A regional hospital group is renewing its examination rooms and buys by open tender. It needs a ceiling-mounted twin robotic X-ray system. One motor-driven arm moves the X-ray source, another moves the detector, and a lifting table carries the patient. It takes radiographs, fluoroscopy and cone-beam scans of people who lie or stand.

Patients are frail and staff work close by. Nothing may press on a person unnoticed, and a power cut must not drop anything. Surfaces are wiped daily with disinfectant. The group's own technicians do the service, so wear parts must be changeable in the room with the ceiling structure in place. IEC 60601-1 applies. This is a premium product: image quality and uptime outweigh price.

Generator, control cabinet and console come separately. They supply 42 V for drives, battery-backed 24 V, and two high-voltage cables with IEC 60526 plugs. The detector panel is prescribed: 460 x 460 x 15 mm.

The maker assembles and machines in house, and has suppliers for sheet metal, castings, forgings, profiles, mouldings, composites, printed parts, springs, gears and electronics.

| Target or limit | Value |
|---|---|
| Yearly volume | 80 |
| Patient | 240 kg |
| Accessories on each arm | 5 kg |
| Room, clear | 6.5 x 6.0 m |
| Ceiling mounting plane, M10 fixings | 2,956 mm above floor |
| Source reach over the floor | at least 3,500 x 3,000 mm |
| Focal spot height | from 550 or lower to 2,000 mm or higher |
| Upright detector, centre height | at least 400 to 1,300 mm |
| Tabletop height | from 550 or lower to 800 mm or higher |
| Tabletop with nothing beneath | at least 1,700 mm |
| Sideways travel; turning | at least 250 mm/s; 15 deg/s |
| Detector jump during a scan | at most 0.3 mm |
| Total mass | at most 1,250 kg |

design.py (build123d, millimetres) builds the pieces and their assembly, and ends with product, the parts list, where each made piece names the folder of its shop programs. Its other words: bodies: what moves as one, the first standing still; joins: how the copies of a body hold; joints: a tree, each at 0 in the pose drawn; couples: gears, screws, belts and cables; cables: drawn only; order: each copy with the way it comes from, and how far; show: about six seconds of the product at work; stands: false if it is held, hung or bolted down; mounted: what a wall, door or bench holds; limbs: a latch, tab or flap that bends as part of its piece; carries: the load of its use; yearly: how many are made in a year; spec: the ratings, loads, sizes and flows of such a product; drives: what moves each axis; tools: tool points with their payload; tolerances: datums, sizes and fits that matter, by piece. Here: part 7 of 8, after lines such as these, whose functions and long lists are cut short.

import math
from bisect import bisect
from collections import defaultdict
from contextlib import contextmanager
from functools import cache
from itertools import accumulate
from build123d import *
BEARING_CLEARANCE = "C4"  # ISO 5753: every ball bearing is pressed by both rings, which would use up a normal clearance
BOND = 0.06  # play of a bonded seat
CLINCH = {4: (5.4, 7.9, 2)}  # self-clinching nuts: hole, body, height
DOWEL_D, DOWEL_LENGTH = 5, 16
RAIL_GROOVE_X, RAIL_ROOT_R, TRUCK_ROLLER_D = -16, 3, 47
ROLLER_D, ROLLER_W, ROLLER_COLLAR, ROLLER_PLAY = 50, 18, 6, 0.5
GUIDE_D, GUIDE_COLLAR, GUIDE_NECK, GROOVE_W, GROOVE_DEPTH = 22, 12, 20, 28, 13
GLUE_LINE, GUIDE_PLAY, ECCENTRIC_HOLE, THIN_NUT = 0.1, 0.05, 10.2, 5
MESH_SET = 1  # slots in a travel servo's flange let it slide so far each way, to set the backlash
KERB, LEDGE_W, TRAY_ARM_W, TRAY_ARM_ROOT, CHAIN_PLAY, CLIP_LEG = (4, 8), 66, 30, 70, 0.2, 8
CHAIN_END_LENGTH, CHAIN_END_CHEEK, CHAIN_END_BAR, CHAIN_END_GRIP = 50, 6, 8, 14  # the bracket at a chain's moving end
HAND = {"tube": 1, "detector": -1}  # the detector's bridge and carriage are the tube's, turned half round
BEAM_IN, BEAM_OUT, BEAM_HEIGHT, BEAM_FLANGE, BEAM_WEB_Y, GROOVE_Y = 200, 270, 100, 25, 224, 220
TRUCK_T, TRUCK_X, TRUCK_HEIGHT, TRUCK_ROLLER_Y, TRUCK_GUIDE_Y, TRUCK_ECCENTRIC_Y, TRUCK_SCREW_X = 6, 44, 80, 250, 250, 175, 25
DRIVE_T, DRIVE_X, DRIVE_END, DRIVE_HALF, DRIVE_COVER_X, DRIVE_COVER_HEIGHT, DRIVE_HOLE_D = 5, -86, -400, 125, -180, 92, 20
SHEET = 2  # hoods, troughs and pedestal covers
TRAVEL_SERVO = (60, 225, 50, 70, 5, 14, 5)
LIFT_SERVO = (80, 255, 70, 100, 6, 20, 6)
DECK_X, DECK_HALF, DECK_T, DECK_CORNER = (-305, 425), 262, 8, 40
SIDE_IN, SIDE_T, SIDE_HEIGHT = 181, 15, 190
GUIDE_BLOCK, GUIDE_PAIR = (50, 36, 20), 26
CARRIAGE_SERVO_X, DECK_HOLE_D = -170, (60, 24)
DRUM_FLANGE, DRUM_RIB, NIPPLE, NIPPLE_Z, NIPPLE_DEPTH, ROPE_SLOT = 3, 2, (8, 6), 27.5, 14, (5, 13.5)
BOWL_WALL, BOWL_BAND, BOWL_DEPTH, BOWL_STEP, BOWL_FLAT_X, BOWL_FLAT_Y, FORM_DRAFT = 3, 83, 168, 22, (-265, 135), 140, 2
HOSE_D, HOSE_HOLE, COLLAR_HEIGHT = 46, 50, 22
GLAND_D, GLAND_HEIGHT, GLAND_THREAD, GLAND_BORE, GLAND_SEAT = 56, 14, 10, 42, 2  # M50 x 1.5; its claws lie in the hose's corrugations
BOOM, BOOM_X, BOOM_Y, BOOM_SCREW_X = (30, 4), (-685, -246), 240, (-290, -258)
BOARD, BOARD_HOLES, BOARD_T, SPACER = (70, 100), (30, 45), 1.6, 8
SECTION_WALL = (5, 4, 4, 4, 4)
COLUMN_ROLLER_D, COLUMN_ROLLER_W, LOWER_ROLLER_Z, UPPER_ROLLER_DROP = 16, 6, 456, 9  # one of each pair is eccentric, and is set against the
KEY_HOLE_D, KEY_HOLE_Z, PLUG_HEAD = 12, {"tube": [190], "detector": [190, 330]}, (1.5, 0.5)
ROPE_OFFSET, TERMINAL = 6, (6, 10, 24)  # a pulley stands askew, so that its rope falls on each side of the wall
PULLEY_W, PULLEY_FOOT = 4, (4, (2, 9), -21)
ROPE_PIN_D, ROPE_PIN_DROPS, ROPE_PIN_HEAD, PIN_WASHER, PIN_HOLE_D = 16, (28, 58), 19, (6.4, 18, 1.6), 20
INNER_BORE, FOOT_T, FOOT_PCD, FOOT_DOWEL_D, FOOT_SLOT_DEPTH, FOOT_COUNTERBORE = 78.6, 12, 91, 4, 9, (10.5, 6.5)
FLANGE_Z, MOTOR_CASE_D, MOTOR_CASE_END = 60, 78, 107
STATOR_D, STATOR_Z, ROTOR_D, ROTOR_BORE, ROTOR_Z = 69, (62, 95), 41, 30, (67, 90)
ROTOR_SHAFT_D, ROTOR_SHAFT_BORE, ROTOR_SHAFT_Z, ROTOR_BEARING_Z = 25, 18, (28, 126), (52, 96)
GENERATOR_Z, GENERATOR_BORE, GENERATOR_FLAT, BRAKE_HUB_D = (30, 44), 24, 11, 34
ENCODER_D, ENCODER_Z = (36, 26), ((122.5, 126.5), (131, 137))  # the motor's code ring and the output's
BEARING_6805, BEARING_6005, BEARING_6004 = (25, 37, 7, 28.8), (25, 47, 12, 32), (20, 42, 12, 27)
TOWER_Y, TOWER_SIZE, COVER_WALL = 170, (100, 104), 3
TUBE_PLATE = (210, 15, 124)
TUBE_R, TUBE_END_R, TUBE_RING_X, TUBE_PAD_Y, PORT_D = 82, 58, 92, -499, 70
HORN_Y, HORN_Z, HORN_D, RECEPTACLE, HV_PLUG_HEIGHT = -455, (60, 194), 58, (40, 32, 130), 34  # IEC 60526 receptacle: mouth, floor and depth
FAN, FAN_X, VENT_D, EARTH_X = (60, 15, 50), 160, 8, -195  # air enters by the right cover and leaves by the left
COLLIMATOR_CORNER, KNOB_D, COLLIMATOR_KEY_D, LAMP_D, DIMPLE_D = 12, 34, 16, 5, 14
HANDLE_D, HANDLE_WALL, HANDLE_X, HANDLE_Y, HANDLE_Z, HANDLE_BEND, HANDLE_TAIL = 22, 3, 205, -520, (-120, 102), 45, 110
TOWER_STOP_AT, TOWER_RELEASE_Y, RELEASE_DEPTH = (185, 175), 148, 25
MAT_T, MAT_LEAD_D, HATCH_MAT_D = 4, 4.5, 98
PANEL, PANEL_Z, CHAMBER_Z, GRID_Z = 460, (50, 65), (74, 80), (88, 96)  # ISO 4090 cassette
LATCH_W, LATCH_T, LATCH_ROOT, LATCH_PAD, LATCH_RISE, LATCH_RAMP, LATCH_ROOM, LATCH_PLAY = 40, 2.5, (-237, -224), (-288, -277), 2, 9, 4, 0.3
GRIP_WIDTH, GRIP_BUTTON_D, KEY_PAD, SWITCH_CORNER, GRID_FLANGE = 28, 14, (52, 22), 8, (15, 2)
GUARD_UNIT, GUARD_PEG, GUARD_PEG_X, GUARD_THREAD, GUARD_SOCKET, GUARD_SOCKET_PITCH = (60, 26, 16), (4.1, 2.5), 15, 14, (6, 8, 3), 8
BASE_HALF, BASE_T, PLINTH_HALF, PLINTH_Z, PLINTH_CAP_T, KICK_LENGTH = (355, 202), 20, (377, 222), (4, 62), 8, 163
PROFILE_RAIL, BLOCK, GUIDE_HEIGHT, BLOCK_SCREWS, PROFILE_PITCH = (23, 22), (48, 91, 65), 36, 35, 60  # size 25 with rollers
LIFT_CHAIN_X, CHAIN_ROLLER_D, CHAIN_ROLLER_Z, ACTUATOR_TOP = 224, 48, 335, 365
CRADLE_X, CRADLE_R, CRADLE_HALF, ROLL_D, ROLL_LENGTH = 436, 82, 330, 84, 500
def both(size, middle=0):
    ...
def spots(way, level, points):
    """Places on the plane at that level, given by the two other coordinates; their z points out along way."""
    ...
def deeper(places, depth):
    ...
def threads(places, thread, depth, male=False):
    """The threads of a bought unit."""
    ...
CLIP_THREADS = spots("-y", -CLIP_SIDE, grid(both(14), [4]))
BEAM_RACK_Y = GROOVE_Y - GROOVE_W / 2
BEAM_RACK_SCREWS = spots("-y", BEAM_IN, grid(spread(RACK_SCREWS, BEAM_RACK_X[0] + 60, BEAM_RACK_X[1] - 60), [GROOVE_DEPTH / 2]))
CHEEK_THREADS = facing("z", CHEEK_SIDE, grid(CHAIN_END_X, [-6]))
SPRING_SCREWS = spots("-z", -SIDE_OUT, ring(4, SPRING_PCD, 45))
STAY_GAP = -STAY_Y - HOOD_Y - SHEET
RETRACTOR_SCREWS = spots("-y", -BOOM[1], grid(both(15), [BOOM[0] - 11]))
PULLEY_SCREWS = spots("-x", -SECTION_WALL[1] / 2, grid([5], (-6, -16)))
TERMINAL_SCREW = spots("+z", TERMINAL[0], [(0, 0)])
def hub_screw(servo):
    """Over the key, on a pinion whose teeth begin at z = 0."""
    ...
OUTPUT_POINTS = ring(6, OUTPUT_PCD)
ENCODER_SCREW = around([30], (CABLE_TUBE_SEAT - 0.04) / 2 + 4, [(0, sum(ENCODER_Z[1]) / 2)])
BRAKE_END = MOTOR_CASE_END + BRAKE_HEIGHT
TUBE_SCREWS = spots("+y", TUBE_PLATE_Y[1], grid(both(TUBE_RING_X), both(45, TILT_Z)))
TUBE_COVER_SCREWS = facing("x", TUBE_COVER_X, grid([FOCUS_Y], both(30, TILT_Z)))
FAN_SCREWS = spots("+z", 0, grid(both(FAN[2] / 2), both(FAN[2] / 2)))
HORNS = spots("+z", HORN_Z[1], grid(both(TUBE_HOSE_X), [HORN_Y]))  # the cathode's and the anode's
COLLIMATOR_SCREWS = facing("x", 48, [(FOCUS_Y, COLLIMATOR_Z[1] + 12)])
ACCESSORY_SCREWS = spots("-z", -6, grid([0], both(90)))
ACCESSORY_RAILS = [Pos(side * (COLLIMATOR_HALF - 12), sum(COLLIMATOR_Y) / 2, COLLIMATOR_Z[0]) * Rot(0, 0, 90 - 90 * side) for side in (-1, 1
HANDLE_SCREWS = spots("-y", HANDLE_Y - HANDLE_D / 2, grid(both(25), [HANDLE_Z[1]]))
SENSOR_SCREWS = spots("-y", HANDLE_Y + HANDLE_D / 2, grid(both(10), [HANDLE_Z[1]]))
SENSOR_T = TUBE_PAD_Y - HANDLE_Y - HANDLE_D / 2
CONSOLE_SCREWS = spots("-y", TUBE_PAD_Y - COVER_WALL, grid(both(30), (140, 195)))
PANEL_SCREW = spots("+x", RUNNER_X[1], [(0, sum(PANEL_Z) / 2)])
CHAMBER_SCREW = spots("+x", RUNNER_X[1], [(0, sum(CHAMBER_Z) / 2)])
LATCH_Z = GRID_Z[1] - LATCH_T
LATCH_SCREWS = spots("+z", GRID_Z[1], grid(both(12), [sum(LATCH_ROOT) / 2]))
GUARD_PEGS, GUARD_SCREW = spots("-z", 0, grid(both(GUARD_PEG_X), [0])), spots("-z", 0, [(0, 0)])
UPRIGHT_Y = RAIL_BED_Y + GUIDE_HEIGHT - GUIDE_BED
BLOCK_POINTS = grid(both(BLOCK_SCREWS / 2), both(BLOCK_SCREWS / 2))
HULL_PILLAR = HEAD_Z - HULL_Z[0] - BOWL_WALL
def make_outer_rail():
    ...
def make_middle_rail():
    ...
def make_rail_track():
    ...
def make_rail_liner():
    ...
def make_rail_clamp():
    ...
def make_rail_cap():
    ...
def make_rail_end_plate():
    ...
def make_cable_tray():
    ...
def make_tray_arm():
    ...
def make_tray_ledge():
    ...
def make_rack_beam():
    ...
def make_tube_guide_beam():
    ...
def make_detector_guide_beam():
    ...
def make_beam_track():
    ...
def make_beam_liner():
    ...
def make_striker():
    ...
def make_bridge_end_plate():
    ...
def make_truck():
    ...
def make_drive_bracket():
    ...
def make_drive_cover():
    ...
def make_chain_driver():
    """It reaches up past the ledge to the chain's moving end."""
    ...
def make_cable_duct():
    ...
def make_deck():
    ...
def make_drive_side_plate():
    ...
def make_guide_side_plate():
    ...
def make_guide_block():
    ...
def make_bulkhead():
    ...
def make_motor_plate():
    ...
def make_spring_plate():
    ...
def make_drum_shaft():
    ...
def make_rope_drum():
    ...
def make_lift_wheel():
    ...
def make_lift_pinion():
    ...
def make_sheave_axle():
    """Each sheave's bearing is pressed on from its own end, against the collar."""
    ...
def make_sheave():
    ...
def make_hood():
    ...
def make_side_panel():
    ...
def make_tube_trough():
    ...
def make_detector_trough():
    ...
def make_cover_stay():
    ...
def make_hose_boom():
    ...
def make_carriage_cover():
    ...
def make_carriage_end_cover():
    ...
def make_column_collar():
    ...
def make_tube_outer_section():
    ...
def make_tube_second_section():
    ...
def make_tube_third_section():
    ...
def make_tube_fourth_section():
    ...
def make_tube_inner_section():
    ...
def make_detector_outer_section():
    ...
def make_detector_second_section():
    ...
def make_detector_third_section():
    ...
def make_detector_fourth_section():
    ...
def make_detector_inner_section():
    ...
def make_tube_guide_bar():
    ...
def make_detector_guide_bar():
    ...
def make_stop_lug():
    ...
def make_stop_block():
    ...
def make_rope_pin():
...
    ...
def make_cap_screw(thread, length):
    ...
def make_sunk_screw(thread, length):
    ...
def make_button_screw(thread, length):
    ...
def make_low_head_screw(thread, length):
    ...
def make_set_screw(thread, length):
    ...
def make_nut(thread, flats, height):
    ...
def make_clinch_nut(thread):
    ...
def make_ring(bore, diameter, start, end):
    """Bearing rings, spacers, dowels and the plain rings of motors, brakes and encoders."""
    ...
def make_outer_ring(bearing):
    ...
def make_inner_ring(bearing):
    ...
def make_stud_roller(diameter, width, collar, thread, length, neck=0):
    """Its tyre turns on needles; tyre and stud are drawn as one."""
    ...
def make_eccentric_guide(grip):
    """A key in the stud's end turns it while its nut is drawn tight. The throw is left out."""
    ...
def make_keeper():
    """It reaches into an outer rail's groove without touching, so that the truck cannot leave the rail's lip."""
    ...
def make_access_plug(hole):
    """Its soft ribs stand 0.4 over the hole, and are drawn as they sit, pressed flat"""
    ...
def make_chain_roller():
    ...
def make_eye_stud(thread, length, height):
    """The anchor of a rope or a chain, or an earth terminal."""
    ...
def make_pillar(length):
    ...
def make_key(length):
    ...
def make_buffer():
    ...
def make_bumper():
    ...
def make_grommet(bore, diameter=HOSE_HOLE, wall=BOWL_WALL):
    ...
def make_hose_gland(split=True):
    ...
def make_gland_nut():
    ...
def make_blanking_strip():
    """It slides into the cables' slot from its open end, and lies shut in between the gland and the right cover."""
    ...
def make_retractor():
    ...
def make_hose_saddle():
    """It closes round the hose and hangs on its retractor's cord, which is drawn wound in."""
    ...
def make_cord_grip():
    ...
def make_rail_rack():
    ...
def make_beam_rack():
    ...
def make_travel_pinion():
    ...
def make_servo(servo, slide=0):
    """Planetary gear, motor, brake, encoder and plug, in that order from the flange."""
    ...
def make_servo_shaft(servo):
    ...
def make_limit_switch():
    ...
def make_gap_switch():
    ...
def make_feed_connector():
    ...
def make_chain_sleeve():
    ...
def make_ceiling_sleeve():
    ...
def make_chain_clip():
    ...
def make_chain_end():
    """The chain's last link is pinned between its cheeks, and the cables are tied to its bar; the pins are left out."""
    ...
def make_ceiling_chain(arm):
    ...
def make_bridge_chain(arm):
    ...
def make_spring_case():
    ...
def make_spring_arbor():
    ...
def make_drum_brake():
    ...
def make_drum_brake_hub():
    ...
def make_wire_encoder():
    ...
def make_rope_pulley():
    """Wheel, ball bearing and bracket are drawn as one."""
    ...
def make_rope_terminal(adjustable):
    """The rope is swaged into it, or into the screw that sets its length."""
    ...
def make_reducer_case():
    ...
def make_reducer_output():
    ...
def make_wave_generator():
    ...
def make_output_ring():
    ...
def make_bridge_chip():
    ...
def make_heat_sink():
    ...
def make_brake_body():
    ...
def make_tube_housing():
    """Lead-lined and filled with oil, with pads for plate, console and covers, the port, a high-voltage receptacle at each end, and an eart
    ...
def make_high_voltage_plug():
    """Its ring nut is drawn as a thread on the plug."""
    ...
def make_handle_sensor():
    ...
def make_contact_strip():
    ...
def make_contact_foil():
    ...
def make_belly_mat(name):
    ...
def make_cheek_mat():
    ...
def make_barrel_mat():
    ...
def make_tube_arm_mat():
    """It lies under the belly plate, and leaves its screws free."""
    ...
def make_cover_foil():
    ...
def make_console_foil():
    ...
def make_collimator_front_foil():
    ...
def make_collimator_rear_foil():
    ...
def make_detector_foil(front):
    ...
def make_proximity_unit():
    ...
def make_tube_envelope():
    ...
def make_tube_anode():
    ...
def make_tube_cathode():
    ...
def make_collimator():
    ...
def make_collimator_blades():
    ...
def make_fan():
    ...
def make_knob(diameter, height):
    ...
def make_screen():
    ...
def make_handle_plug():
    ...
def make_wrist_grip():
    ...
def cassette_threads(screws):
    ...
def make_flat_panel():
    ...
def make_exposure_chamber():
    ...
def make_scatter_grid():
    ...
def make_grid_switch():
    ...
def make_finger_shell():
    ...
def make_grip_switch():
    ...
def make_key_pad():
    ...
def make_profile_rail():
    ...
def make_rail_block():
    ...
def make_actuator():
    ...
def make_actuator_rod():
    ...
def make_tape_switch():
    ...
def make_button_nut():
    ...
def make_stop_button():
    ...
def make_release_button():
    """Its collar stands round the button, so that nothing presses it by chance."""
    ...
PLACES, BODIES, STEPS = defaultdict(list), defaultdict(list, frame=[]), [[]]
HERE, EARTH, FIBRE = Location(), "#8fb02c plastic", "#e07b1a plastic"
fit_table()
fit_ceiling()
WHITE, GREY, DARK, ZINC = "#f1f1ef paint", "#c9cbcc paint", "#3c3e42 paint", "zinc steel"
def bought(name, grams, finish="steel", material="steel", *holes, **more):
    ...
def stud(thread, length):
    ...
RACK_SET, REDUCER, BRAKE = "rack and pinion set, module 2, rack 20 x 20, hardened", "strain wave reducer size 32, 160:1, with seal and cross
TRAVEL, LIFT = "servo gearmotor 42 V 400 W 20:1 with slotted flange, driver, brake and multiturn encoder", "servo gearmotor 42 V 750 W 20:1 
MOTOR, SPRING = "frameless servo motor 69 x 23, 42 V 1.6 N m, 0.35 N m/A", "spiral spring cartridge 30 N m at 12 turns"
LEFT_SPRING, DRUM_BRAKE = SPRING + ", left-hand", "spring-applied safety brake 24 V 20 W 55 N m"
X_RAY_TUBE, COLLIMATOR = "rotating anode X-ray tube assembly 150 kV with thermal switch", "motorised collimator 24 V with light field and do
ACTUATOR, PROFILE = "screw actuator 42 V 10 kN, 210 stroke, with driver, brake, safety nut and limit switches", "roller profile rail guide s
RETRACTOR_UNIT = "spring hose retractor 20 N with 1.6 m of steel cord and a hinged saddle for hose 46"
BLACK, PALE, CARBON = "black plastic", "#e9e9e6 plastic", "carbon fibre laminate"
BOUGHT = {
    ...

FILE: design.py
    **{f"{part} ring {size}": {"bought": f"BEARING {size}", "clearance": BEARING_CLEARANCE} for part in ("Inner", "Outer") for size in (6805, 6005, 6004)},
    "Key 8x7x50": bought("parallel key DIN 6885 A 8x7x50", 21),
    "Key 8x7x20": bought("parallel key DIN 6885 A 8x7x20", 8),
    **{f"Clinch nut M{thread}": bought(f"self-clinching nut M{thread}", thread**3 / 100, ZINC, "steel", threads([Pos(0, 0, height)], thread, height + SHEET - 0.1)) for thread, (_, _, height) in CLINCH.items()},
    "Spacer": bought("spacer 6 x 3.2 x 8", 1, "brass", "brass"),
    "Long spacer": bought("spacer tube 8 x 4.3, cut to length", 9, "brass", "brass"),
    "Short pillar": bought("hexagon pillar M5 x 42", 27, ZINC, "steel", stud(5, 8), threads([Pos(0, 0, PLINTH_Z[1] - BASE_T)], 5, 14)),
    "Long pillar": bought("hexagon pillar M5 x 122", 80, ZINC, "steel", stud(5, 8), threads([Pos(0, 0, HULL_PILLAR)], 5, 14)),
    "Truck roller": bought("stud track roller 47 x 18, M12, sealed", 235, "steel", "steel", stud(12, 20)),
    "Carriage roller": bought("stud track roller 50 x 18, M12 short, sealed", 255, "steel", "steel", stud(12, 14)),
    "Guide roller": bought("stud track roller 22 x 10, M10, sealed", 65, "steel", "steel", stud(10, 18)),
    "Truck eccentric": bought("eccentric stud track roller 22 x 10, M10 short, sealed", 60, "steel", "steel", stud(10, TRUCK_T + THIN_NUT + 1)),
    "Carriage eccentric": bought("eccentric stud track roller 22 x 10, M10, sealed", 70, "steel", "steel", stud(10, GUIDE_BLOCK[2] + THIN_NUT + 1)),
    "Keeper": bought("stop pin 16 x 22, M10", 45, ZINC, "steel", stud(10, 18)),
    "Column roller": bought("stud track roller 16 x 6, M8, full complement, sealed", 13, "steel", "steel", stud(8, 8)),
    "Eccentric roller": bought("track roller 16 x 6 on an eccentric bush that its M8 screw clamps, full complement, sealed", 13, "steel", "steel", stud(8, 8)),
    "Chain roller": bought("flanged leaf chain roller 40, M12", 235, "steel", "steel", stud(12, 18)),
    "Chain anchor": bought("leaf chain anchor M10", 30, ZINC, "steel", stud(10, 10)),
    "Rope anchor": bought("swaged rope terminal M4", 3, "stainless steel", "steel", stud(4, 10)),
    "Rope pulley": bought("wire rope pulley 32 with ball bearing, on a bracket", 32, ZINC, "steel", threads(deeper(PULLEY_SCREWS, SECTION_WALL[1]), 3, PULLEY_FOOT[0])),
    "Rope terminal": bought("swaged flat terminal for 1.5 mm rope, M4", 10, "stainless steel", "steel", threads(TERMINAL_SCREW, 4, TERMINAL[0])),
    "Rope tensioner": bought("flat tensioner for 1.5 mm rope, with adjusting screw and lock nut", 10, "stainless steel"),
    "Earth terminal": bought("earth terminal M5 with ring lug and toothed washer", 3, "brass", "brass", stud(5, 5)),
    "Buffer": bought("block buffer 20 x 44 x 65 with M6 insert", 75, BLACK, "polyurethane", threads([HERE], 6, 16)),
    "Bumper": bought("round buffer 32 x 65 with M6 stud", 70, BLACK, "polyurethane", stud(6, 8)),
    "Grommet": bought("split grommet 46 in 50", 12, "#8e9092 rubber", "rubber"),
    "Hose gland": bought("split conduit gland M50x1.5, hinged, for two-part corrugated hose 46", 22, "#8e9092 plastic", "PA6", [{"male": True, "d": HOSE_HOLE, "pitch": 1.5, "from": (0, 0, 0), "to": (0, 0, -GLAND_THREAD)}]),
    "Hose socket": bought("conduit fitting for corrugated hose 46, with plain spigot 50", 22, "#8e9092 plastic", "ABS"),
    "Gland nut": bought("split lock nut M50x1.5, hinged", 4, "#8e9092 plastic", "PA6", [{"male": False, "d": HOSE_HOLE, "pitch": 1.5, "from": (0, 0, -BOWL_WALL), "to": (0, 0, -BOWL_WALL - 5)}]),
    "Blind grommet": bought("blind grommet 50", 18, PALE, "rubber"),
    "Blanking strip": bought("H-section blanking strip for a 16 mm slot in a 3 mm wall, cut to length", 14, PALE, "rubber"),
    "Hose retractor": bought(RETRACTOR_UNIT, 380, PALE, "PA6", threads(deeper(RETRACTOR_SCREWS, BOOM[1]), 5, 12)),
    "Hose saddle": bought(RETRACTOR_UNIT, 30, "#8e9092 plastic", "PA6"),
    **{f"Deck grommet {diameter}": bought(f"split grommet {diameter} for 8 mm plate", diameter // 4, "black rubber", "rubber") for diameter in DECK_HOLE_D},
    "Cover grommet": bought("split grommet 8 in 20", 3, "black rubber", "rubber"),
    "Cord grip": bought("ribbed strain relief grommet 8 in 30", 16, "black rubber", "rubber"),
    "Rail rack": bought(RACK_SET, 10600),  # racks come in two lengths that butt
    "Beam rack": bought(RACK_SET, 9200, "steel", "steel", threads(deeper(BEAM_RACK_SCREWS, BEAM_RACK_Y - BEAM_IN), 5, 14)),
    "Low head screw M5x16": bought("ultra-low head socket screw M5x16, stainless A2", 3, "stainless steel", "steel", stud(5, 16)),
    "Travel pinion": bought(RACK_SET, 215, "steel", "steel", threads(hub_screw(TRAVEL_SERVO), 5, 5.7)),
    "Travel servo": bought(TRAVEL, 2900, "#2a2b2d paint", "aluminium"),
    "Travel servo shaft": bought(TRAVEL, 80),
    "Lift servo": bought(LIFT, 5800, "#2a2b2d paint", "aluminium"),
    "Lift servo shaft": bought(LIFT, 160),
    "Limit switch": bought("inductive limit switch M12 24 V", 25, "nickel", "brass", [{**t, "pitch": 1} for t in stud(12, 38)]),
    "Gap switch": bought("proximity switch 24 V, range 80 mm", 25, BLACK, "PA6"),
    "Feed connector": bought("ceiling feed-through connector: 42 V, 24 V, bus, stop loop, earth, fibre", 450, GREY, "aluminium"),
    "Chain end bracket": bought("moving end bracket for energy chain 52 x 56, with M5 inserts", 50, PALE, "PA6", threads(CHEEK_THREADS, 5, CHAIN_END_CHEEK)),
    "Chain clip": bought("moving end clip for side-lying energy chain 52 x 56, with M5 inserts", 45, PALE, "PA6", threads(CLIP_THREADS, 5, CLIP_LEG)),
    **{f"{arm.title()} {where} chain{part}": bought(f"energy chain 52 x 56 with lids that snap open, two-part fixed end bracket and strain relief combs, {where}, {arm} arm", grams, PALE, "PA6")
       for arm in HAND for where in ("ceiling", "bridge") for part, grams in (("", 3200), (" sleeve", 90))},
    **{name: bought(unit, 7200, ZINC, "steel", threads(deeper(SPRING_SCREWS, SIDE_T), 6, 14)) for name, unit in (("Spring cartridge", SPRING), ("Left-hand spring cartridge", LEFT_SPRING))},
    "Spring arbor": bought(SPRING, 750),
    "Left-hand spring arbor": bought(LEFT_SPRING, 750),
    "Drum brake": bought(DRUM_BRAKE, 2900, "blackened steel"),
    "Drum brake hub": bought(DRUM_BRAKE, 150),
    "Wire encoder": bought("draw-wire encoder 2 m, 24 V", 350, BLACK, "aluminium"),
    "Reducer case": bought(REDUCER, 1900),
    "Reducer output": bought(REDUCER, 1000, "steel", "steel", threads(spots("-z", 0, OUTPUT_POINTS), 8, 16)),
    "Wave generator": bought(REDUCER, 300),
    "Stator": bought(MOTOR, 360, "copper"),
    "Rotor": bought(MOTOR, 100),
    "Brake": bought(BRAKE, 210, "blackened steel"),
    "Brake hub": bought(BRAKE, 35),
    "Motor encoder ring": bought("magnetic nonius code ring 25 x 36, 32 pole pairs", 12, BLACK),
    "Output encoder ring": bought("diametral magnet ring 16 x 26 on a hub, M3", 14, BLACK, "steel", threads(deeper(ENCODER_SCREW, -1), 3, 5)),
    "Bridge chip": bought("DRV8432 bridge driver, HSOP-36", 2, BLACK, "epoxy"),
    "Heat sink": bought("finned heat sink 20 x 22, 14 K/W, with thermal adhesive", 10, "black anodised aluminium", "aluminium"),
    "Tube housing": bought(X_RAY_TUBE, 20500, GREY, "aluminium", threads(deeper(TUBE_SCREWS, TUBE_PLATE[1]), 8, 18), threads(deeper(TUBE_COVER_SCREWS, COVER_WALL), 4, 10),
                           threads(deeper(SENSOR_SCREWS, SENSOR_T), 6, 14), threads(deeper(CONSOLE_SCREWS, COVER_WALL), 5, 12),
                           threads(deeper(COLLIMATOR_SCREWS, 48 - PORT_D / 2), 6, 12), [{**t, "d": RECEPTACLE[0]} for t in threads(HORNS, 10, 14)]),
    "High-voltage plug": bought("high-voltage cable plug 75 kV, IEC 60526, right-angled", 320, "#8e9092 plastic", "epoxy", [{**t, "d": RECEPTACLE[0]} for t in stud(10, 12)]),
    "Handle sensor": bought("flat multi-axis force sensor 500 N with capacitive touch input, 24 V", 140, "stainless steel", "steel", threads(deeper(HANDLE_SCREWS, HANDLE_D), 6, SENSOR_T - 1)),
    "Contact strip": bought("safety contact edge 10 x 10 x 240 with 6 mm overtravel, break contact, 24 V, self-adhesive", 20, PALE, "PVC"),
    "Contact foil": bought("force-sensing foil, resistive, 5 to 1000 N, 24 V, self-adhesive", 110, BLACK, "PET"),
    **{f"{where} mat": bought(f"safety contact mat 4 mm, cut to size, break contact, 24 V, self-adhesive, for the {where.lower()}", grams, "#f1f1ef plastic", "polyurethane")
       for where, grams in (("Wrist", 60), ("Heel", 45), ("Hatch", 25), ("Forearm", 50), ("Cheek", 20), ("Barrel", 95), ("Tube arm", 240))},
    **{f"{where} foil": bought(f"capacitive proximity foil 0.5 mm with guard layer and screened lead, cut to size, self-adhesive, for the {where.lower()}", grams, "#f1f1ef plastic", "PET")
       for where, grams in (("Cover", 28), ("Console", 11), ("Collimator front", 65), ("Collimator rear", 22), ("Detector front", 68), ("Detector rear", 77))},
    "Proximity unit": bought("capacitive safety sensor unit for five foils, range 120 mm, 20 ms, 24 V 2 W, with CAN node, break contact and M4 insert", 35, BLACK, "PA6", threads(GUARD_SCREW, 4, GUARD_THREAD)),
    "Tube envelope": bought(X_RAY_TUBE, 900, "clear", "glass"),
    "Tube anode": bought(X_RAY_TUBE, 3100, "copper"),
    "Tube cathode": bought(X_RAY_TUBE, 500),
    "Collimator": bought(COLLIMATOR, 8200, WHITE, "aluminium", threads([rail * Pos(-3, 0, 0) * at for rail in ACCESSORY_RAILS for at in deeper(ACCESSORY_SCREWS, 6)], 4, 9)),
    "Collimator blades": bought(COLLIMATOR, 1700),
    "Collimator knob": bought(COLLIMATOR, 15, "#a9abad plastic", "ABS"),
    "Collimator key": bought(COLLIMATOR, 3, "#a9abad plastic", "ABS"),
    "Fan": bought("fan 60 x 60 x 15, 24 V 2 W, with M4 inserts", 45, BLACK, "PA6", threads(deeper(FAN_SCREWS, COVER_WALL), 4, FAN[1])),
    "Touch screen": bought("touch screen 10 inch, 24 V 8 W", 480, "#2c5f9e plastic", "glass"),
    "Handle plug": bought("ribbed tube plug 22", 4, "#a9abad plastic", "PA6"),
    "Wrist grip": bought("bow handle 180, M6", 210, "#a9abad plastic", "PA6"),
    "Flat panel": bought("flat panel detector 43 x 43 cm, 24 V 40 W", 7500, BLACK, "aluminium", threads(cassette_threads(PANEL_SCREW), 4, 10)),
    "Exposure chamber": bought("exposure control chamber 24 V with amplifier and CAN node", 1300, GREY, "aluminium", threads(cassette_threads(CHAMBER_SCREW), 3, 10)),
    "Scatter grid": bought("anti-scatter grid 15:1 in its frame", 2300, "#77797c paint", "aluminium", threads(deeper(LATCH_SCREWS, LATCH_T), 3, LATCH_Z - GRID_Z[0])),
    "Grid switch": bought("flat inductive switch 24 V, range 3 mm", 10, BLACK, "PA6"),
    "Grip switch": bought("grip switch strip 24 V, self-adhesive", 30, "#55575a plastic", "ABS"),
    "Grip button": bought("membrane key 14 mm, 24 V, self-adhesive", 1, "#55575a plastic", "PET"),
    "Finger shell": bought("recessed finger grip 120 x 20", 20, PALE, "ABS"),
    "Key pad": bought("membrane key pad 24 V, self-adhesive", 4, "#d5d6d6 plastic", "PET"),
    "Profile rail": bought(PROFILE, 1270),
    "Rail block": bought(PROFILE, 600, "steel", "steel", threads(spots("+z", GUIDE_HEIGHT, BLOCK_POINTS), 6, 12)),
    "Table actuator": bought(ACTUATOR, 6800, "#2a2b2d paint", "aluminium"),
    "Table actuator rod": bought(ACTUATOR, 1500, "chrome", "steel", threads([Pos(0, 0, ACTUATOR_TOP)], 8, 20)),
    "Tape switch": bought("tape switch 275, 24 V, self-adhesive", 15, BLACK, "PVC"),
    "Stop button": bought("emergency stop button 22 mm, two break contacts, 24 V", 60, "#b3202a plastic", "PA6", [{"male": True, "d": 22, "pitch": 1, "from": (0, 0, 0), "to": (0, 0, -38)}]),
    "Release button": bought("guarded push button 22 mm, two make contacts, 24 V", 30, "#a9abad plastic", "PA6", [{"male": True, "d": 22, "pitch": 1, "from": (0, 0, 0), "to": (0, 0, -RELEASE_DEPTH)}]),
    "Button nut": bought("ring nut M22x1", 3, BLACK, "PA6", [{"male": False, "d": 22, "pitch": 1, "from": (0, 0, -BOWL_WALL), "to": (0, 0, -BOWL_WALL - 6)}]),
    "Paper roll": bought("couch paper roll 500", 1100, "white paint", "paper", prop=True),
}

if __name__ == "__main__":
    assembly = Compound(children=[
        *[at * make_base_plate() for at in PLACES["Base plate"]],  # Base plate

        *[at * make_ring(0, 12, -40, 0) for at in PLACES["Anchor stud"]],  # Anchor stud
        *[at * make_nut(12, 18, 10.8) for at in PLACES["Nut M12"]],  # Nut M12
        *[at * make_nut(10, 16, THIN_NUT) for at in PLACES["Thin nut M10"]],  # Thin nut M10
        *[at * make_upright() for at in PLACES["Upright"]],  # Upright
        *[at * make_rail_block() for at in PLACES["Rail block"]],  # Rail block
        *[at * make_eye_stud(10, 10, UPRIGHT_Y - CHAIN_ROLLER_D / 2 - 5) for at in PLACES["Chain anchor"]],  # Chain anchor
        *[at * make_ring(3.2, 6, 0, SPACER) for at in PLACES["Spacer"]],  # Spacer
        *[at * make_interface_board() for at in PLACES["Interface board"]],  # Interface board
        *[at * make_eye_stud(5, 5, 6) for at in PLACES["Earth terminal"]],  # Earth terminal
        *[at * make_cord_grip() for at in PLACES["Cord grip"]],  # Cord grip
        *[at * make_actuator() for at in PLACES["Table actuator"]],  # Table actuator
        *[at * make_actuator_rod() for at in PLACES["Table actuator rod"]],  # Table actuator rod
        *[at * make_mast_plate() for at in PLACES["Mast plate"]],  # Mast plate
        *[at * make_profile_rail() for at in PLACES["Profile rail"]],  # Profile rail
        *[at * make_chain_roller() for at in PLACES["Chain roller"]],  # Chain roller
        *[at * make_tape_switch() for at in PLACES["Tape switch"]],  # Tape switch
        *[at * make_lower_cover() for at in PLACES["Lower cover"]],  # Lower cover
        *[at * make_kick_bar() for at in PLACES["Kick bar"]],  # Kick bar
        *[at * make_right_kick_corner() for at in PLACES["Right kick corner"]],  # Right kick corner
        *[at * make_left_kick_corner() for at in PLACES["Left kick corner"]],  # Left kick corner
        *[at * make_pillar(PLINTH_Z[1] - BASE_T) for at in PLACES["Short pillar"]],  # Short pillar
        *[at * make_plinth_cap() for at in PLACES["Plinth cap"]],  # Plinth cap
        *[at * make_cover_arm() for at in PLACES["Cover arm"]],  # Cover arm
        *[at * make_middle_cover() for at in PLACES["Middle cover"]],  # Middle cover
        *[at * make_head_plate() for at in PLACES["Head plate"]],  # Head plate
        *[at * make_mast_stop() for at in PLACES["Mast stop"]],  # Mast stop
        *[at * make_upper_cover() for at in PLACES["Upper cover"]],  # Upper cover
        *[at * make_pillar(HULL_PILLAR) for at in PLACES["Long pillar"]],  # Long pillar
        *[at * make_bottom_skin() for at in PLACES["Bottom skin"]],  # Bottom skin
        *[at * make_top_core() for at in PLACES["Top core"]],  # Top core
        *[at * make_top_spar() for at in PLACES["Top spar"]],  # Top spar
        *[at * make_top_nose() for at in PLACES["Top nose"]],  # Top nose
        *[at * make_top_insert() for at in PLACES["Top insert"]],  # Top insert
        *[at * make_root_core() for at in PLACES["Root core"]],  # Root core
        *[at * make_nose_skin() for at in PLACES["Nose skin"]],  # Nose skin
        *[at * make_tongue_plate() for at in PLACES["Tongue plate"]],  # Tongue plate
        *[at * make_top_skin() for at in PLACES["Top skin"]],  # Top skin
        *[at * make_table_hull() for at in PLACES["Table hull"]],  # Table hull
        *[at * make_stop_button() for at in PLACES["Stop button"]],  # Stop button
        *[at * make_release_button() for at in PLACES["Release button"]],  # Release button
        *[at * make_button_nut() for at in PLACES["Button nut"]],  # Button nut
        *[at * make_table_end_cover() for at in PLACES["Table end cover"]],  # Table end cover
        *[at * make_end_lid() for at in PLACES["End lid"]],  # End lid
        *[at * make_near_roll_cradle() for at in PLACES["Near roll cradle"]],  # Near roll cradle
        *[at * make_far_roll_cradle() for at in PLACES["Far roll cradle"]],  # Far roll cradle
        *[at * make_ring(40, ROLL_D, *both(ROLL_LENGTH / 2)) for at in PLACES["Paper roll"]],  # Paper roll
        *[at * make_outer_rail() for at in PLACES["Outer rail"]],  # Outer rail
        *[at * make_rail_clamp() for at in PLACES["Rail clamp"]],  # Rail clamp
        *[at * make_middle_rail() for at in PLACES["Middle rail"]],  # Middle rail
        *[at * make_rail_track() for at in PLACES["Rail track"]],  # Rail track
        *[at * make_rail_liner() for at in PLACES["Rail liner"]],  # Rail liner
        *[at * make_rail_rack() for at in PLACES["Rail rack"]],  # Rail rack
        *[at * make_cable_tray() for at in PLACES["Cable tray"]],  # Cable tray
        *[at * make_tray_arm() for at in PLACES["Tray arm"]],  # Tray arm
        *[at * make_tray_ledge() for at in PLACES["Tray ledge"]],  # Tray ledge
        *[at * make_feed_connector() for at in PLACES["Feed connector"]],  # Feed connector
        *[at * make_tube_guide_beam() for at in PLACES["Tube guide beam"]],  # Tube guide beam
        *[at * make_bridge_end_plate() for at in PLACES["Bridge end plate"]],  # Bridge end plate
        *[at * make_buffer() for at in PLACES["Buffer"]],  # Buffer
        *[at * make_bumper() for at in PLACES["Bumper"]],  # Bumper
        *[at * make_rack_beam() for at in PLACES["Rack beam"]],  # Rack beam
        *[at * make_beam_rack() for at in PLACES["Beam rack"]],  # Beam rack
        *[at * make_low_head_screw(5, 16) for at in PLACES["Low head screw M5x16"]],  # Low head screw M5x16
        *[at * make_beam_track() for at in PLACES["Beam track"]],  # Beam track
        *[at * make_beam_liner() for at in PLACES["Beam liner"]],  # Beam liner
        *[at * make_striker() for at in PLACES["Striker"]],  # Striker
        *[at * make_gap_switch() for at in PLACES["Gap switch"]],  # Gap switch
        *[at * make_keeper() for at in PLACES["Keeper"]],  # Keeper
        *[at * make_truck() for at in PLACES["Truck"]],  # Truck
        *[at * make_stud_roller(TRUCK_ROLLER_D, ROLLER_W, ROLLER_COLLAR, 12, 20) for at in PLACES["Truck roller"]],  # Truck roller
        *[at * make_stud_roller(GUIDE_D, 10, GUIDE_COLLAR, 10, 18, GUIDE_NECK) for at in PLACES["Guide roller"]],  # Guide roller
        *[at * make_eccentric_guide(TRUCK_T) for at in PLACES["Truck eccentric"]],  # Truck eccentric
        *[at * make_eccentric_guide(GUIDE_BLOCK[2]) for at in PLACES["Carriage eccentric"]],  # Carriage eccentric
        *[at * make_guide_side_plate() for at in PLACES["Guide side plate"]],  # Guide side plate
        *[at * make_guide_block() for at in PLACES["Guide block"]],  # Guide block
        *[at * make_drum_shaft() for at in PLACES["Drum shaft"]],  # Drum shaft
        *[at * make_key(50) for at in PLACES["Key 8x7x50"]],  # Key 8x7x50
        *[at * make_rope_drum() for at in PLACES["Rope drum"]],  # Rope drum
        *[at * make_ring(0, NIPPLE[0], 0, NIPPLE[1]) for at in PLACES["Rope nipple"]],  # Rope nipple
        *[at * make_key(20) for at in PLACES["Key 8x7x20"]],  # Key 8x7x20
        *[at * make_lift_wheel() for at in PLACES["Lift wheel"]],  # Lift wheel
        *[at * make_spring_case() for at in PLACES["Spring cartridge"]],  # Spring cartridge
        *[at * make_spring_arbor() for at in PLACES["Spring arbor"]],  # Spring arbor
        *[at * make_spring_case() for at in PLACES["Left-hand spring cartridge"]],  # Left-hand spring cartridge
        *[at * make_spring_arbor() for at in PLACES["Left-hand spring arbor"]],  # Left-hand spring arbor
        *[at * make_spring_plate() for at in PLACES["Spring plate"]],  # Spring plate
        *[at * make_drum_brake() for at in PLACES["Drum brake"]],  # Drum brake
        *[at * make_drum_brake_hub() for at in PLACES["Drum brake hub"]],  # Drum brake hub
        *[at * make_inner_ring(BEARING_6005) for at in PLACES["Inner ring 6005"]],  # Inner ring 6005
        *[at * make_outer_ring(BEARING_6005) for at in PLACES["Outer ring 6005"]],  # Outer ring 6005
        *[at * make_sheave_axle() for at in PLACES["Sheave axle"]],  # Sheave axle
        *[at * make_sheave() for at in PLACES["Sheave"]],  # Sheave
        *[at * make_inner_ring(BEARING_6004) for at in PLACES["Inner ring 6004"]],  # Inner ring 6004
        *[at * make_outer_ring(BEARING_6004) for at in PLACES["Outer ring 6004"]],  # Outer ring 6004
        *[at * make_tube_inner_section() for at in PLACES["Tube inner section"]],  # Tube inner section
        *[at * make_stud_roller(COLUMN_ROLLER_D, COLUMN_ROLLER_W, 1, 8, 8) for at in PLACES["Column roller"]],  # Column roller
        *[at * make_stud_roller(COLUMN_ROLLER_D, COLUMN_ROLLER_W, 1, 8, 8) for at in PLACES["Eccentric roller"]],  # Eccentric roller
        *[at * make_stop_lug() for at in PLACES["Stop lug"]],  # Stop lug
        *[at * make_stop_block() for at in PLACES["Stop block"]],  # Stop block
        *[at * make_column_foot() for at in PLACES["Column foot"]],  # Column foot
        *[at * make_ring(0, FOOT_DOWEL_D, 0, DOWEL_LENGTH) for at in PLACES["Dowel 4x16"]],  # Dowel 4x16
        *[at * make_motor_housing() for at in PLACES["Motor housing"]],  # Motor housing
        *[at * make_ring(ROTOR_D + 1, STATOR_D - BOND, *STATOR_Z) for at in PLACES["Stator"]],  # Stator
        *[at * make_rotor_shaft() for at in PLACES["Rotor shaft"]],  # Rotor shaft
        *[at * make_ring(ROTOR_BORE, ROTOR_D, *ROTOR_Z) for at in PLACES["Rotor"]],  # Rotor
        *[at * make_inner_ring(BEARING_6805) for at in PLACES["Inner ring 6805"]],  # Inner ring 6805
        *[at * make_outer_ring(BEARING_6805) for at in PLACES["Outer ring 6805"]],  # Outer ring 6805
        *[at * make_end_shield() for at in PLACES["End shield"]],  # End shield
        *[at * make_brake_body() for at in PLACES["Brake"]],  # Brake
        *[at * make_ring(ROTOR_SHAFT_D, BRAKE_HUB_D, MOTOR_CASE_END + 1, BRAKE_END - 1) for at in PLACES["Brake hub"]],  # Brake hub
        *[at * make_ring(ROTOR_SHAFT_D, ENCODER_D[0], *ENCODER_Z[0]) for at in PLACES["Motor encoder ring"]],  # Motor encoder ring
        *[at * make_driver_board() for at in PLACES["Driver board"]],  # Driver board
        *[at * make_bridge_chip() for at in PLACES["Bridge chip"]],  # Bridge chip
        *[at * make_heat_sink() for at in PLACES["Heat sink"]],  # Heat sink
        *[at * make_reducer_case() for at in PLACES["Reducer case"]],  # Reducer case
        *[at * make_reducer_output() for at in PLACES["Reducer output"]],  # Reducer output
        *[at * make_wave_generator() for at in PLACES["Wave generator"]],  # Wave generator
        *[at * make_cable_tube() for at in PLACES["Cable tube"]],  # Cable tube
        *[at * make_output_ring() for at in PLACES["Output encoder ring"]],  # Output encoder ring
        *[at * make_rope_pin() for at in PLACES["Rope pin"]],  # Rope pin
        *[at * make_ring(*PIN_WASHER[:2], 0, PIN_WASHER[2]) for at in PLACES["Pin washer"]],  # Pin washer
        *[at * make_access_plug(KEY_HOLE_D) for at in PLACES["Access plug 12"]],  # Access plug 12
        *[at * make_access_plug(PIN_HOLE_D) for at in PLACES["Access plug 20"]],  # Access plug 20
        *[at * make_tube_fourth_section() for at in PLACES["Tube fourth section"]],  # Tube fourth section
        *[at * make_tube_guide_bar() for at in PLACES["Tube guide bar"]],  # Tube guide bar
        *[at * make_rope_pulley() for at in PLACES["Rope pulley"]],  # Rope pulley
        *[at * make_rope_terminal(False) for at in PLACES["Rope terminal"]],  # Rope terminal
        *[at * make_rope_terminal(True) for at in PLACES["Rope tensioner"]],  # Rope tensioner
        *[at * make_tube_third_section() for at in PLACES["Tube third section"]],  # Tube third section
        *[at * make_tube_second_section() for at in PLACES["Tube second section"]],  # Tube second section
        *[at * make_eye_stud(4, 10, 8) for at in PLACES["Rope anchor"]],  # Rope anchor
        *[at * make_tube_outer_section() for at in PLACES["Tube outer section"]],  # Tube outer section
        *[at * make_bulkhead() for at in PLACES["Bulkhead"]],  # Bulkhead
        *[at * make_drive_side_plate() for at in PLACES["Drive side plate"]],  # Drive side plate
        *[at * make_servo(TRAVEL_SERVO, MESH_SET) for at in PLACES["Travel servo"]],  # Travel servo
        *[at * make_servo_shaft(TRAVEL_SERVO) for at in PLACES["Travel servo shaft"]],  # Travel servo shaft
        *[at * make_travel_pinion() for at in PLACES["Travel pinion"]],  # Travel pinion
        *[at * make_limit_switch() for at in PLACES["Limit switch"]],  # Limit switch
        *[at * make_stud_roller(ROLLER_D, ROLLER_W, ROLLER_COLLAR, 12, 14) for at in PLACES["Carriage roller"]],  # Carriage roller
        *[at * make_wire_encoder() for at in PLACES["Wire encoder"]],  # Wire encoder
        *[at * make_deck() for at in PLACES["Deck"]],  # Deck
        *[at * make_ring(0, DOWEL_D, 0, DOWEL_LENGTH) for at in PLACES["Dowel 5x16"]],  # Dowel 5x16
        *[at * make_grommet(50, DECK_HOLE_D[0], DECK_T) for at in PLACES["Deck grommet 60"]],  # Deck grommet 60
        *[at * make_grommet(8.1, DECK_HOLE_D[1], DECK_T) for at in PLACES["Deck grommet 24"]],  # Deck grommet 24
        *[at * make_motor_plate() for at in PLACES["Motor plate"]],  # Motor plate
        *[at * make_servo(LIFT_SERVO) for at in PLACES["Lift servo"]],  # Lift servo
        *[at * make_servo_shaft(LIFT_SERVO) for at in PLACES["Lift servo shaft"]],  # Lift servo shaft
        *[at * make_lift_pinion() for at in PLACES["Lift pinion"]],  # Lift pinion
        *[at * make_hood() for at in PLACES["Hood"]],  # Hood
        *[at * make_clinch_nut(4) for at in PLACES["Clinch nut M4"]],  # Clinch nut M4
        *[at * make_side_panel() for at in PLACES["Side panel"]],  # Side panel
        *[at * make_carriage_cover() for at in PLACES["Carriage cover"]],  # Carriage cover
        *[at * make_carriage_end_cover() for at in PLACES["Carriage end cover"]],  # Carriage end cover
        *[at * make_column_collar() for at in PLACES["Column collar"]],  # Column collar
        *[at * make_ring(4.3, 8, 0, STAY_GAP) for at in PLACES["Long spacer"]],  # Long spacer
        *[at * make_cover_stay() for at in PLACES["Cover stay"]],  # Cover stay
        *[at * make_grommet(HOSE_D + 0.6) for at in PLACES["Grommet"]],  # Grommet
        *[at * make_grommet(0) for at in PLACES["Blind grommet"]],  # Blind grommet
        *[at * make_hose_gland() for at in PLACES["Hose gland"]],  # Hose gland
        *[at * make_hose_gland(False) for at in PLACES["Hose socket"]],  # Hose socket
        *[at * make_gland_nut() for at in PLACES["Gland nut"]],  # Gland nut
        *[at * make_blanking_strip() for at in PLACES["Blanking strip"]],  # Blanking strip
        *[at * make_hose_boom() for at in PLACES["Hose boom"]],  # Hose boom
        *[at * make_retractor() for at in PLACES["Hose retractor"]],  # Hose retractor
        *[at * make_hose_saddle() for at in PLACES["Hose saddle"]],  # Hose saddle
        *[at * make_tube_trough() for at in PLACES["Tube trough"]],  # Tube trough
        *[at * make_drive_bracket() for at in PLACES["Drive bracket"]],  # Drive bracket
        *[at * make_drive_cover() for at in PLACES["Drive cover"]],  # Drive cover
        *[at * make_grommet(8.1, DRIVE_HOLE_D, SHEET) for at in PLACES["Cover grommet"]],  # Cover grommet
        *[at * make_chain_driver() for at in PLACES["Chain driver"]],  # Chain driver
        *[at * make_chain_end() for at in PLACES["Chain end bracket"]],  # Chain end bracket
        *[at * make_chain_clip() for at in PLACES["Chain clip"]],  # Chain clip
        *[at * make_cable_duct() for at in PLACES["Cable duct"]],  # Cable duct
        *[at * make_ceiling_sleeve() for at in PLACES["Tube ceiling chain sleeve"]],  # Tube ceiling chain sleeve
        *[at * make_ceiling_chain("tube") for at in PLACES["Tube ceiling chain"]],  # Tube ceiling chain
        *[at * make_chain_sleeve() for at in PLACES["Tube bridge chain sleeve"]],  # Tube bridge chain sleeve
        *[at * make_bridge_chain("tube") for at in PLACES["Tube bridge chain"]],  # Tube bridge chain
        *[at * make_detector_guide_beam() for at in PLACES["Detector guide beam"]],  # Detector guide beam
        *[at * make_detector_inner_section() for at in PLACES["Detector inner section"]],  # Detector inner section
        *[at * make_detector_fourth_section() for at in PLACES["Detector fourth section"]],  # Detector fourth section
        *[at * make_detector_guide_bar() for at in PLACES["Detector guide bar"]],  # Detector guide bar
        *[at * make_detector_third_section() for at in PLACES["Detector third section"]],  # Detector third section
        *[at * make_detector_second_section() for at in PLACES["Detector second section"]],  # Detector second section
        *[at * make_detector_outer_section() for at in PLACES["Detector outer section"]],  # Detector outer section
        *[at * make_detector_trough() for at in PLACES["Detector trough"]],  # Detector trough
        *[at * make_ceiling_sleeve() for at in PLACES["Detector ceiling chain sleeve"]],  # Detector ceiling chain sleeve
        *[at * make_ceiling_chain("detector") for at in PLACES["Detector ceiling chain"]],  # Detector ceiling chain
        *[at * make_chain_sleeve() for at in PLACES["Detector bridge chain sleeve"]],  # Detector bridge chain sleeve
        *[at * make_bridge_chain("detector") for at in PLACES["Detector bridge chain"]],  # Detector bridge chain
        *[at * make_rail_cap() for at in PLACES["Rail cap"]],  # Rail cap
        *[at * make_rail_end_plate() for at in PLACES["Rail end plate"]],  # Rail end plate
        *[at * make_tube_arm() for at in PLACES["Tube arm"]],  # Tube arm
        *[at * make_belly_plate() for at in PLACES["Belly plate"]],  # Belly plate
        *[at * make_tube_arm_mat() for at in PLACES["Tube arm mat"]],  # Tube arm mat
        *[at * make_board_bracket() for at in PLACES["Board bracket"]],  # Board bracket
        *[at * make_tube_tower() for at in PLACES["Tube tower"]],  # Tube tower
        *[at * make_tower_cap() for at in PLACES["Tower cap"]],  # Tower cap
        *[at * make_tube_plate() for at in PLACES["Tube plate"]],  # Tube plate
        *[at * make_tube_housing() for at in PLACES["Tube housing"]],  # Tube housing
        *[at * make_tube_envelope() for at in PLACES["Tube envelope"]],  # Tube envelope
        *[at * make_tube_anode() for at in PLACES["Tube anode"]],  # Tube anode
        *[at * make_tube_cathode() for at in PLACES["Tube cathode"]],  # Tube cathode
        *[at * make_high_voltage_plug() for at in PLACES["High-voltage plug"]],  # High-voltage plug
        *[at * make_arm_hood() for at in PLACES["Arm hood"]],  # Arm hood
        *[at * make_knob(KNOB_D, 12) for at in PLACES["Collimator knob"]],  # Collimator knob
        *[at * make_knob(COLLIMATOR_KEY_D, 3) for at in PLACES["Collimator key"]],  # Collimator key
        *[at * make_collimator() for at in PLACES["Collimator"]],  # Collimator
        *[at * make_collimator_blades() for at in PLACES["Collimator blades"]],  # Collimator blades
        *[at * make_collimator_front_foil() for at in PLACES["Collimator front foil"]],  # Collimator front foil
        *[at * make_collimator_rear_foil() for at in PLACES["Collimator rear foil"]],  # Collimator rear foil
        *[at * make_accessory_rail() for at in PLACES["Accessory rail"]],  # Accessory rail
        *[at * make_contact_strip() for at in PLACES["Contact strip"]],  # Contact strip
        *[at * make_right_tube_cover() for at in PLACES["Right tube cover"]],  # Right tube cover
        *[at * make_cover_foil() for at in PLACES["Cover foil"]],  # Cover foil
        *[at * make_proximity_unit() for at in PLACES["Proximity unit"]],  # Proximity unit
        *[at * make_hose_elbow() for at in PLACES["Hose elbow"]],  # Hose elbow
        *[at * make_left_tube_cover() for at in PLACES["Left tube cover"]],  # Left tube cover
        *[at * make_fan() for at in PLACES["Fan"]],  # Fan
        *[at * make_handle_sensor() for at in PLACES["Handle sensor"]],  # Handle sensor
        *[at * make_handle() for at in PLACES["Handle"]],  # Handle
        *[at * make_handle_plug() for at in PLACES["Handle plug"]],  # Handle plug
        *[at * make_console() for at in PLACES["Console"]],  # Console
        *[at * make_console_foil() for at in PLACES["Console foil"]],  # Console foil
        *[at * make_screen() for at in PLACES["Touch screen"]],  # Touch screen
        *[at * make_handle_root() for at in PLACES["Handle root"]],  # Handle root
        *[at * make_wrist_housing() for at in PLACES["Wrist housing"]],  # Wrist housing
        *[at * make_hatch() for at in PLACES["Hatch"]],  # Hatch

        *[at * make_ring(0, HATCH_MAT_D, 0, MAT_T) for at in PLACES["Hatch mat"]],  # Hatch mat
        *[at * make_belly_mat("Wrist mat") for at in PLACES["Wrist mat"]],  # Wrist mat
        *[at * make_belly_mat("Heel mat") for at in PLACES["Heel mat"]],  # Heel mat
        *[at * make_belly_mat("Forearm mat") for at in PLACES["Forearm mat"]],  # Forearm mat
        *[at * make_cheek_mat() for at in PLACES["Cheek mat"]],  # Cheek mat
        *[at * make_barrel_mat() for at in PLACES["Barrel mat"]],  # Barrel mat
        *[at * make_wrist_grip() for at in PLACES["Wrist grip"]],  # Wrist grip
        *[at * make_detector_tower() for at in PLACES["Detector tower"]],  # Detector tower
        *[at * make_forearm() for at in PLACES["Forearm"]],  # Forearm
        *[at * make_barrel() for at in PLACES["Barrel"]],  # Barrel
        *[at * make_barrel_cap() for at in PLACES["Barrel cap"]],  # Barrel cap
        *[at * make_cheek_cap() for at in PLACES["Cheek cap"]],  # Cheek cap
        *[at * make_detector_base() for at in PLACES["Detector base"]],  # Detector base
        *[at * make_detector_runner() for at in PLACES["Detector runner"]],  # Detector runner
        *[at * make_flat_panel() for at in PLACES["Flat panel"]],  # Flat panel
        *[at * make_exposure_chamber() for at in PLACES["Exposure chamber"]],  # Exposure chamber
        *[at * make_detector_front_shell() for at in PLACES["Detector front shell"]],  # Detector front shell
        *[at * make_detector_rear_shell() for at in PLACES["Detector rear shell"]],  # Detector rear shell
        *[at * make_detector_foil(True) for at in PLACES["Detector front foil"]],  # Detector front foil
        *[at * make_detector_foil(False) for at in PLACES["Detector rear foil"]],  # Detector rear foil
        *[at * make_detector_frame() for at in PLACES["Detector frame"]],  # Detector frame
        *[at * make_detector_face() for at in PLACES["Detector face"]],  # Detector face
        *[at * make_contact_foil() for at in PLACES["Contact foil"]],  # Contact foil
        *[at * make_scatter_grid() for at in PLACES["Scatter grid"]],  # Scatter grid
        *[at * make_grid_latch() for at in PLACES["Grid latch"]],  # Grid latch
        *[at * make_grid_switch() for at in PLACES["Grid switch"]],  # Grid switch
        *[at * make_grip_switch() for at in PLACES["Grip switch"]],  # Grip switch
        *[at * make_knob(GRIP_BUTTON_D, 2.5) for at in PLACES["Grip button"]],  # Grip button
        *[at * make_finger_shell() for at in PLACES["Finger shell"]],  # Finger shell
        *[at * make_key_pad() for at in PLACES["Key pad"]],  # Key pad
        *[at * make_button_screw(3, 8) for at in PLACES["Button screw M3x8"]],  # Button screw M3x8
        *[at * make_button_screw(4, 6) for at in PLACES["Button screw M4x6"]],  # Button screw M4x6
        *[at * make_button_screw(4, 8) for at in PLACES["Button screw M4x8"]],  # Button screw M4x8
        *[at * make_button_screw(4, 10) for at in PLACES["Button screw M4x10"]],  # Button screw M4x10
        *[at * make_button_screw(4, 12) for at in PLACES["Button screw M4x12"]],  # Button screw M4x12
        *[at * make_button_screw(4, 35) for at in PLACES["Button screw M4x35"]],  # Button screw M4x35
        *[at * make_button_screw(5, 8) for at in PLACES["Button screw M5x8"]],  # Button screw M5x8
        *[at * make_button_screw(5, 10) for at in PLACES["Button screw M5x10"]],  # Button screw M5x10
        *[at * make_button_screw(5, 12) for at in PLACES["Button screw M5x12"]],  # Button screw M5x12
        *[at * make_button_screw(6, 10) for at in PLACES["Button screw M6x10"]],  # Button screw M6x10
        *[at * make_button_screw(6, 12) for at in PLACES["Button screw M6x12"]],  # Button screw M6x12
        *[at * make_button_screw(6, 20) for at in PLACES["Button screw M6x20"]],  # Button screw M6x20
        *[at * make_button_screw(6, 25) for at in PLACES["Button screw M6x25"]],  # Button screw M6x25
        *[at * make_cap_screw(3, 10) for at in PLACES["Cap screw M3x10"]],  # Cap screw M3x10
        *[at * make_cap_screw(3, 14) for at in PLACES["Cap screw M3x14"]],  # Cap screw M3x14
        *[at * make_cap_screw(3, 16) for at in PLACES["Cap screw M3x16"]],  # Cap screw M3x16
        *[at * make_cap_screw(3, 20) for at in PLACES["Cap screw M3x20"]],  # Cap screw M3x20
        *[at * make_cap_screw(3, 30) for at in PLACES["Cap screw M3x30"]],  # Cap screw M3x30
        *[at * make_cap_screw(4, 20) for at in PLACES["Cap screw M4x20"]],  # Cap screw M4x20
        *[at * make_cap_screw(5, 12) for at in PLACES["Cap screw M5x12"]],  # Cap screw M5x12
        *[at * make_cap_screw(5, 16) for at in PLACES["Cap screw M5x16"]],  # Cap screw M5x16
        *[at * make_cap_screw(5, 20) for at in PLACES["Cap screw M5x20"]],  # Cap screw M5x20
        *[at * make_cap_screw(5, 25) for at in PLACES["Cap screw M5x25"]],  # Cap screw M5x25
        *[at * make_cap_screw(6, 20) for at in PLACES["Cap screw M6x20"]],  # Cap screw M6x20
        *[at * make_cap_screw(6, 25) for at in PLACES["Cap screw M6x25"]],  # Cap screw M6x25
        *[at * make_cap_screw(6, 30) for at in PLACES["Cap screw M6x30"]],  # Cap screw M6x30
        *[at * make_cap_screw(6, 35) for at in PLACES["Cap screw M6x35"]],  # Cap screw M6x35
        *[at * make_cap_screw(8, 16) for at in PLACES["Cap screw M8x16"]],  # Cap screw M8x16
        *[at * make_cap_screw(8, 20) for at in PLACES["Cap screw M8x20"]],  # Cap screw M8x20
        *[at * make_cap_screw(8, 40) for at in PLACES["Cap screw M8x40"]],  # Cap screw M8x40
        *[at * make_cap_screw(10, 20) for at in PLACES["Cap screw M10x20"]],  # Cap screw M10x20
        *[at * make_set_screw(3, 4) for at in PLACES["Set screw M3x4"]],  # Set screw M3x4
        *[at * make_set_screw(5, 6) for at in PLACES["Set screw M5x6"]],  # Set screw M5x6
        *[at * make_set_screw(10, 8) for at in PLACES["Set screw M10x8"]],  # Set screw M10x8
        *[at * make_sunk_screw(3, 8) for at in PLACES["Sunk screw M3x8"]],  # Sunk screw M3x8
        *[at * make_sunk_screw(3, 10) for at in PLACES["Sunk screw M3x10"]],  # Sunk screw M3x10
        *[at * make_sunk_screw(4, 10) for at in PLACES["Sunk screw M4x10"]],  # Sunk screw M4x10
        *[at * make_sunk_screw(4, 20) for at in PLACES["Sunk screw M4x20"]],  # Sunk screw M4x20
        *[at * make_sunk_screw(5, 12) for at in PLACES["Sunk screw M5x12"]],  # Sunk screw M5x12
        *[at * make_sunk_screw(5, 16) for at in PLACES["Sunk screw M5x16"]],  # Sunk screw M5x16
        *[at * make_sunk_screw(5, 20) for at in PLACES["Sunk screw M5x20"]],  # Sunk screw M5x20
        *[at * make_sunk_screw(6, 10) for at in PLACES["Sunk screw M6x10"]],  # Sunk screw M6x10
        *[at * make_sunk_screw(6, 12) for at in PLACES["Sunk screw M6x12"]],  # Sunk screw M6x12
        *[at * make_sunk_screw(6, 16) for at in PLACES["Sunk screw M6x16"]],  # Sunk screw M6x16
        *[at * make_sunk_screw(6, 20) for at in PLACES["Sunk screw M6x20"]],  # Sunk screw M6x20
        *[at * make_sunk_screw(6, 25) for at in PLACES["Sunk screw M6x25"]],  # Sunk screw M6x25
        *[at * make_sunk_screw(8, 20) for at in PLACES["Sunk screw M8x20"]],  # Sunk screw M8x20
        *[at * make_sunk_screw(8, 25) for at in PLACES["Sunk screw M8x25"]],  # Sunk screw M8x25
        *[at * make_sunk_screw(8, 30) for at in PLACES["Sunk screw M8x30"]],  # Sunk screw M8x30
        *[at * make_sunk_screw(8, 80) for at in PLACES["Sunk screw M8x80"]],  # Sunk screw M8x80
        *[at * make_sunk_screw(10, 30) for at in PLACES["Sunk screw M10x30"]],  # Sunk screw M10x30
    ])
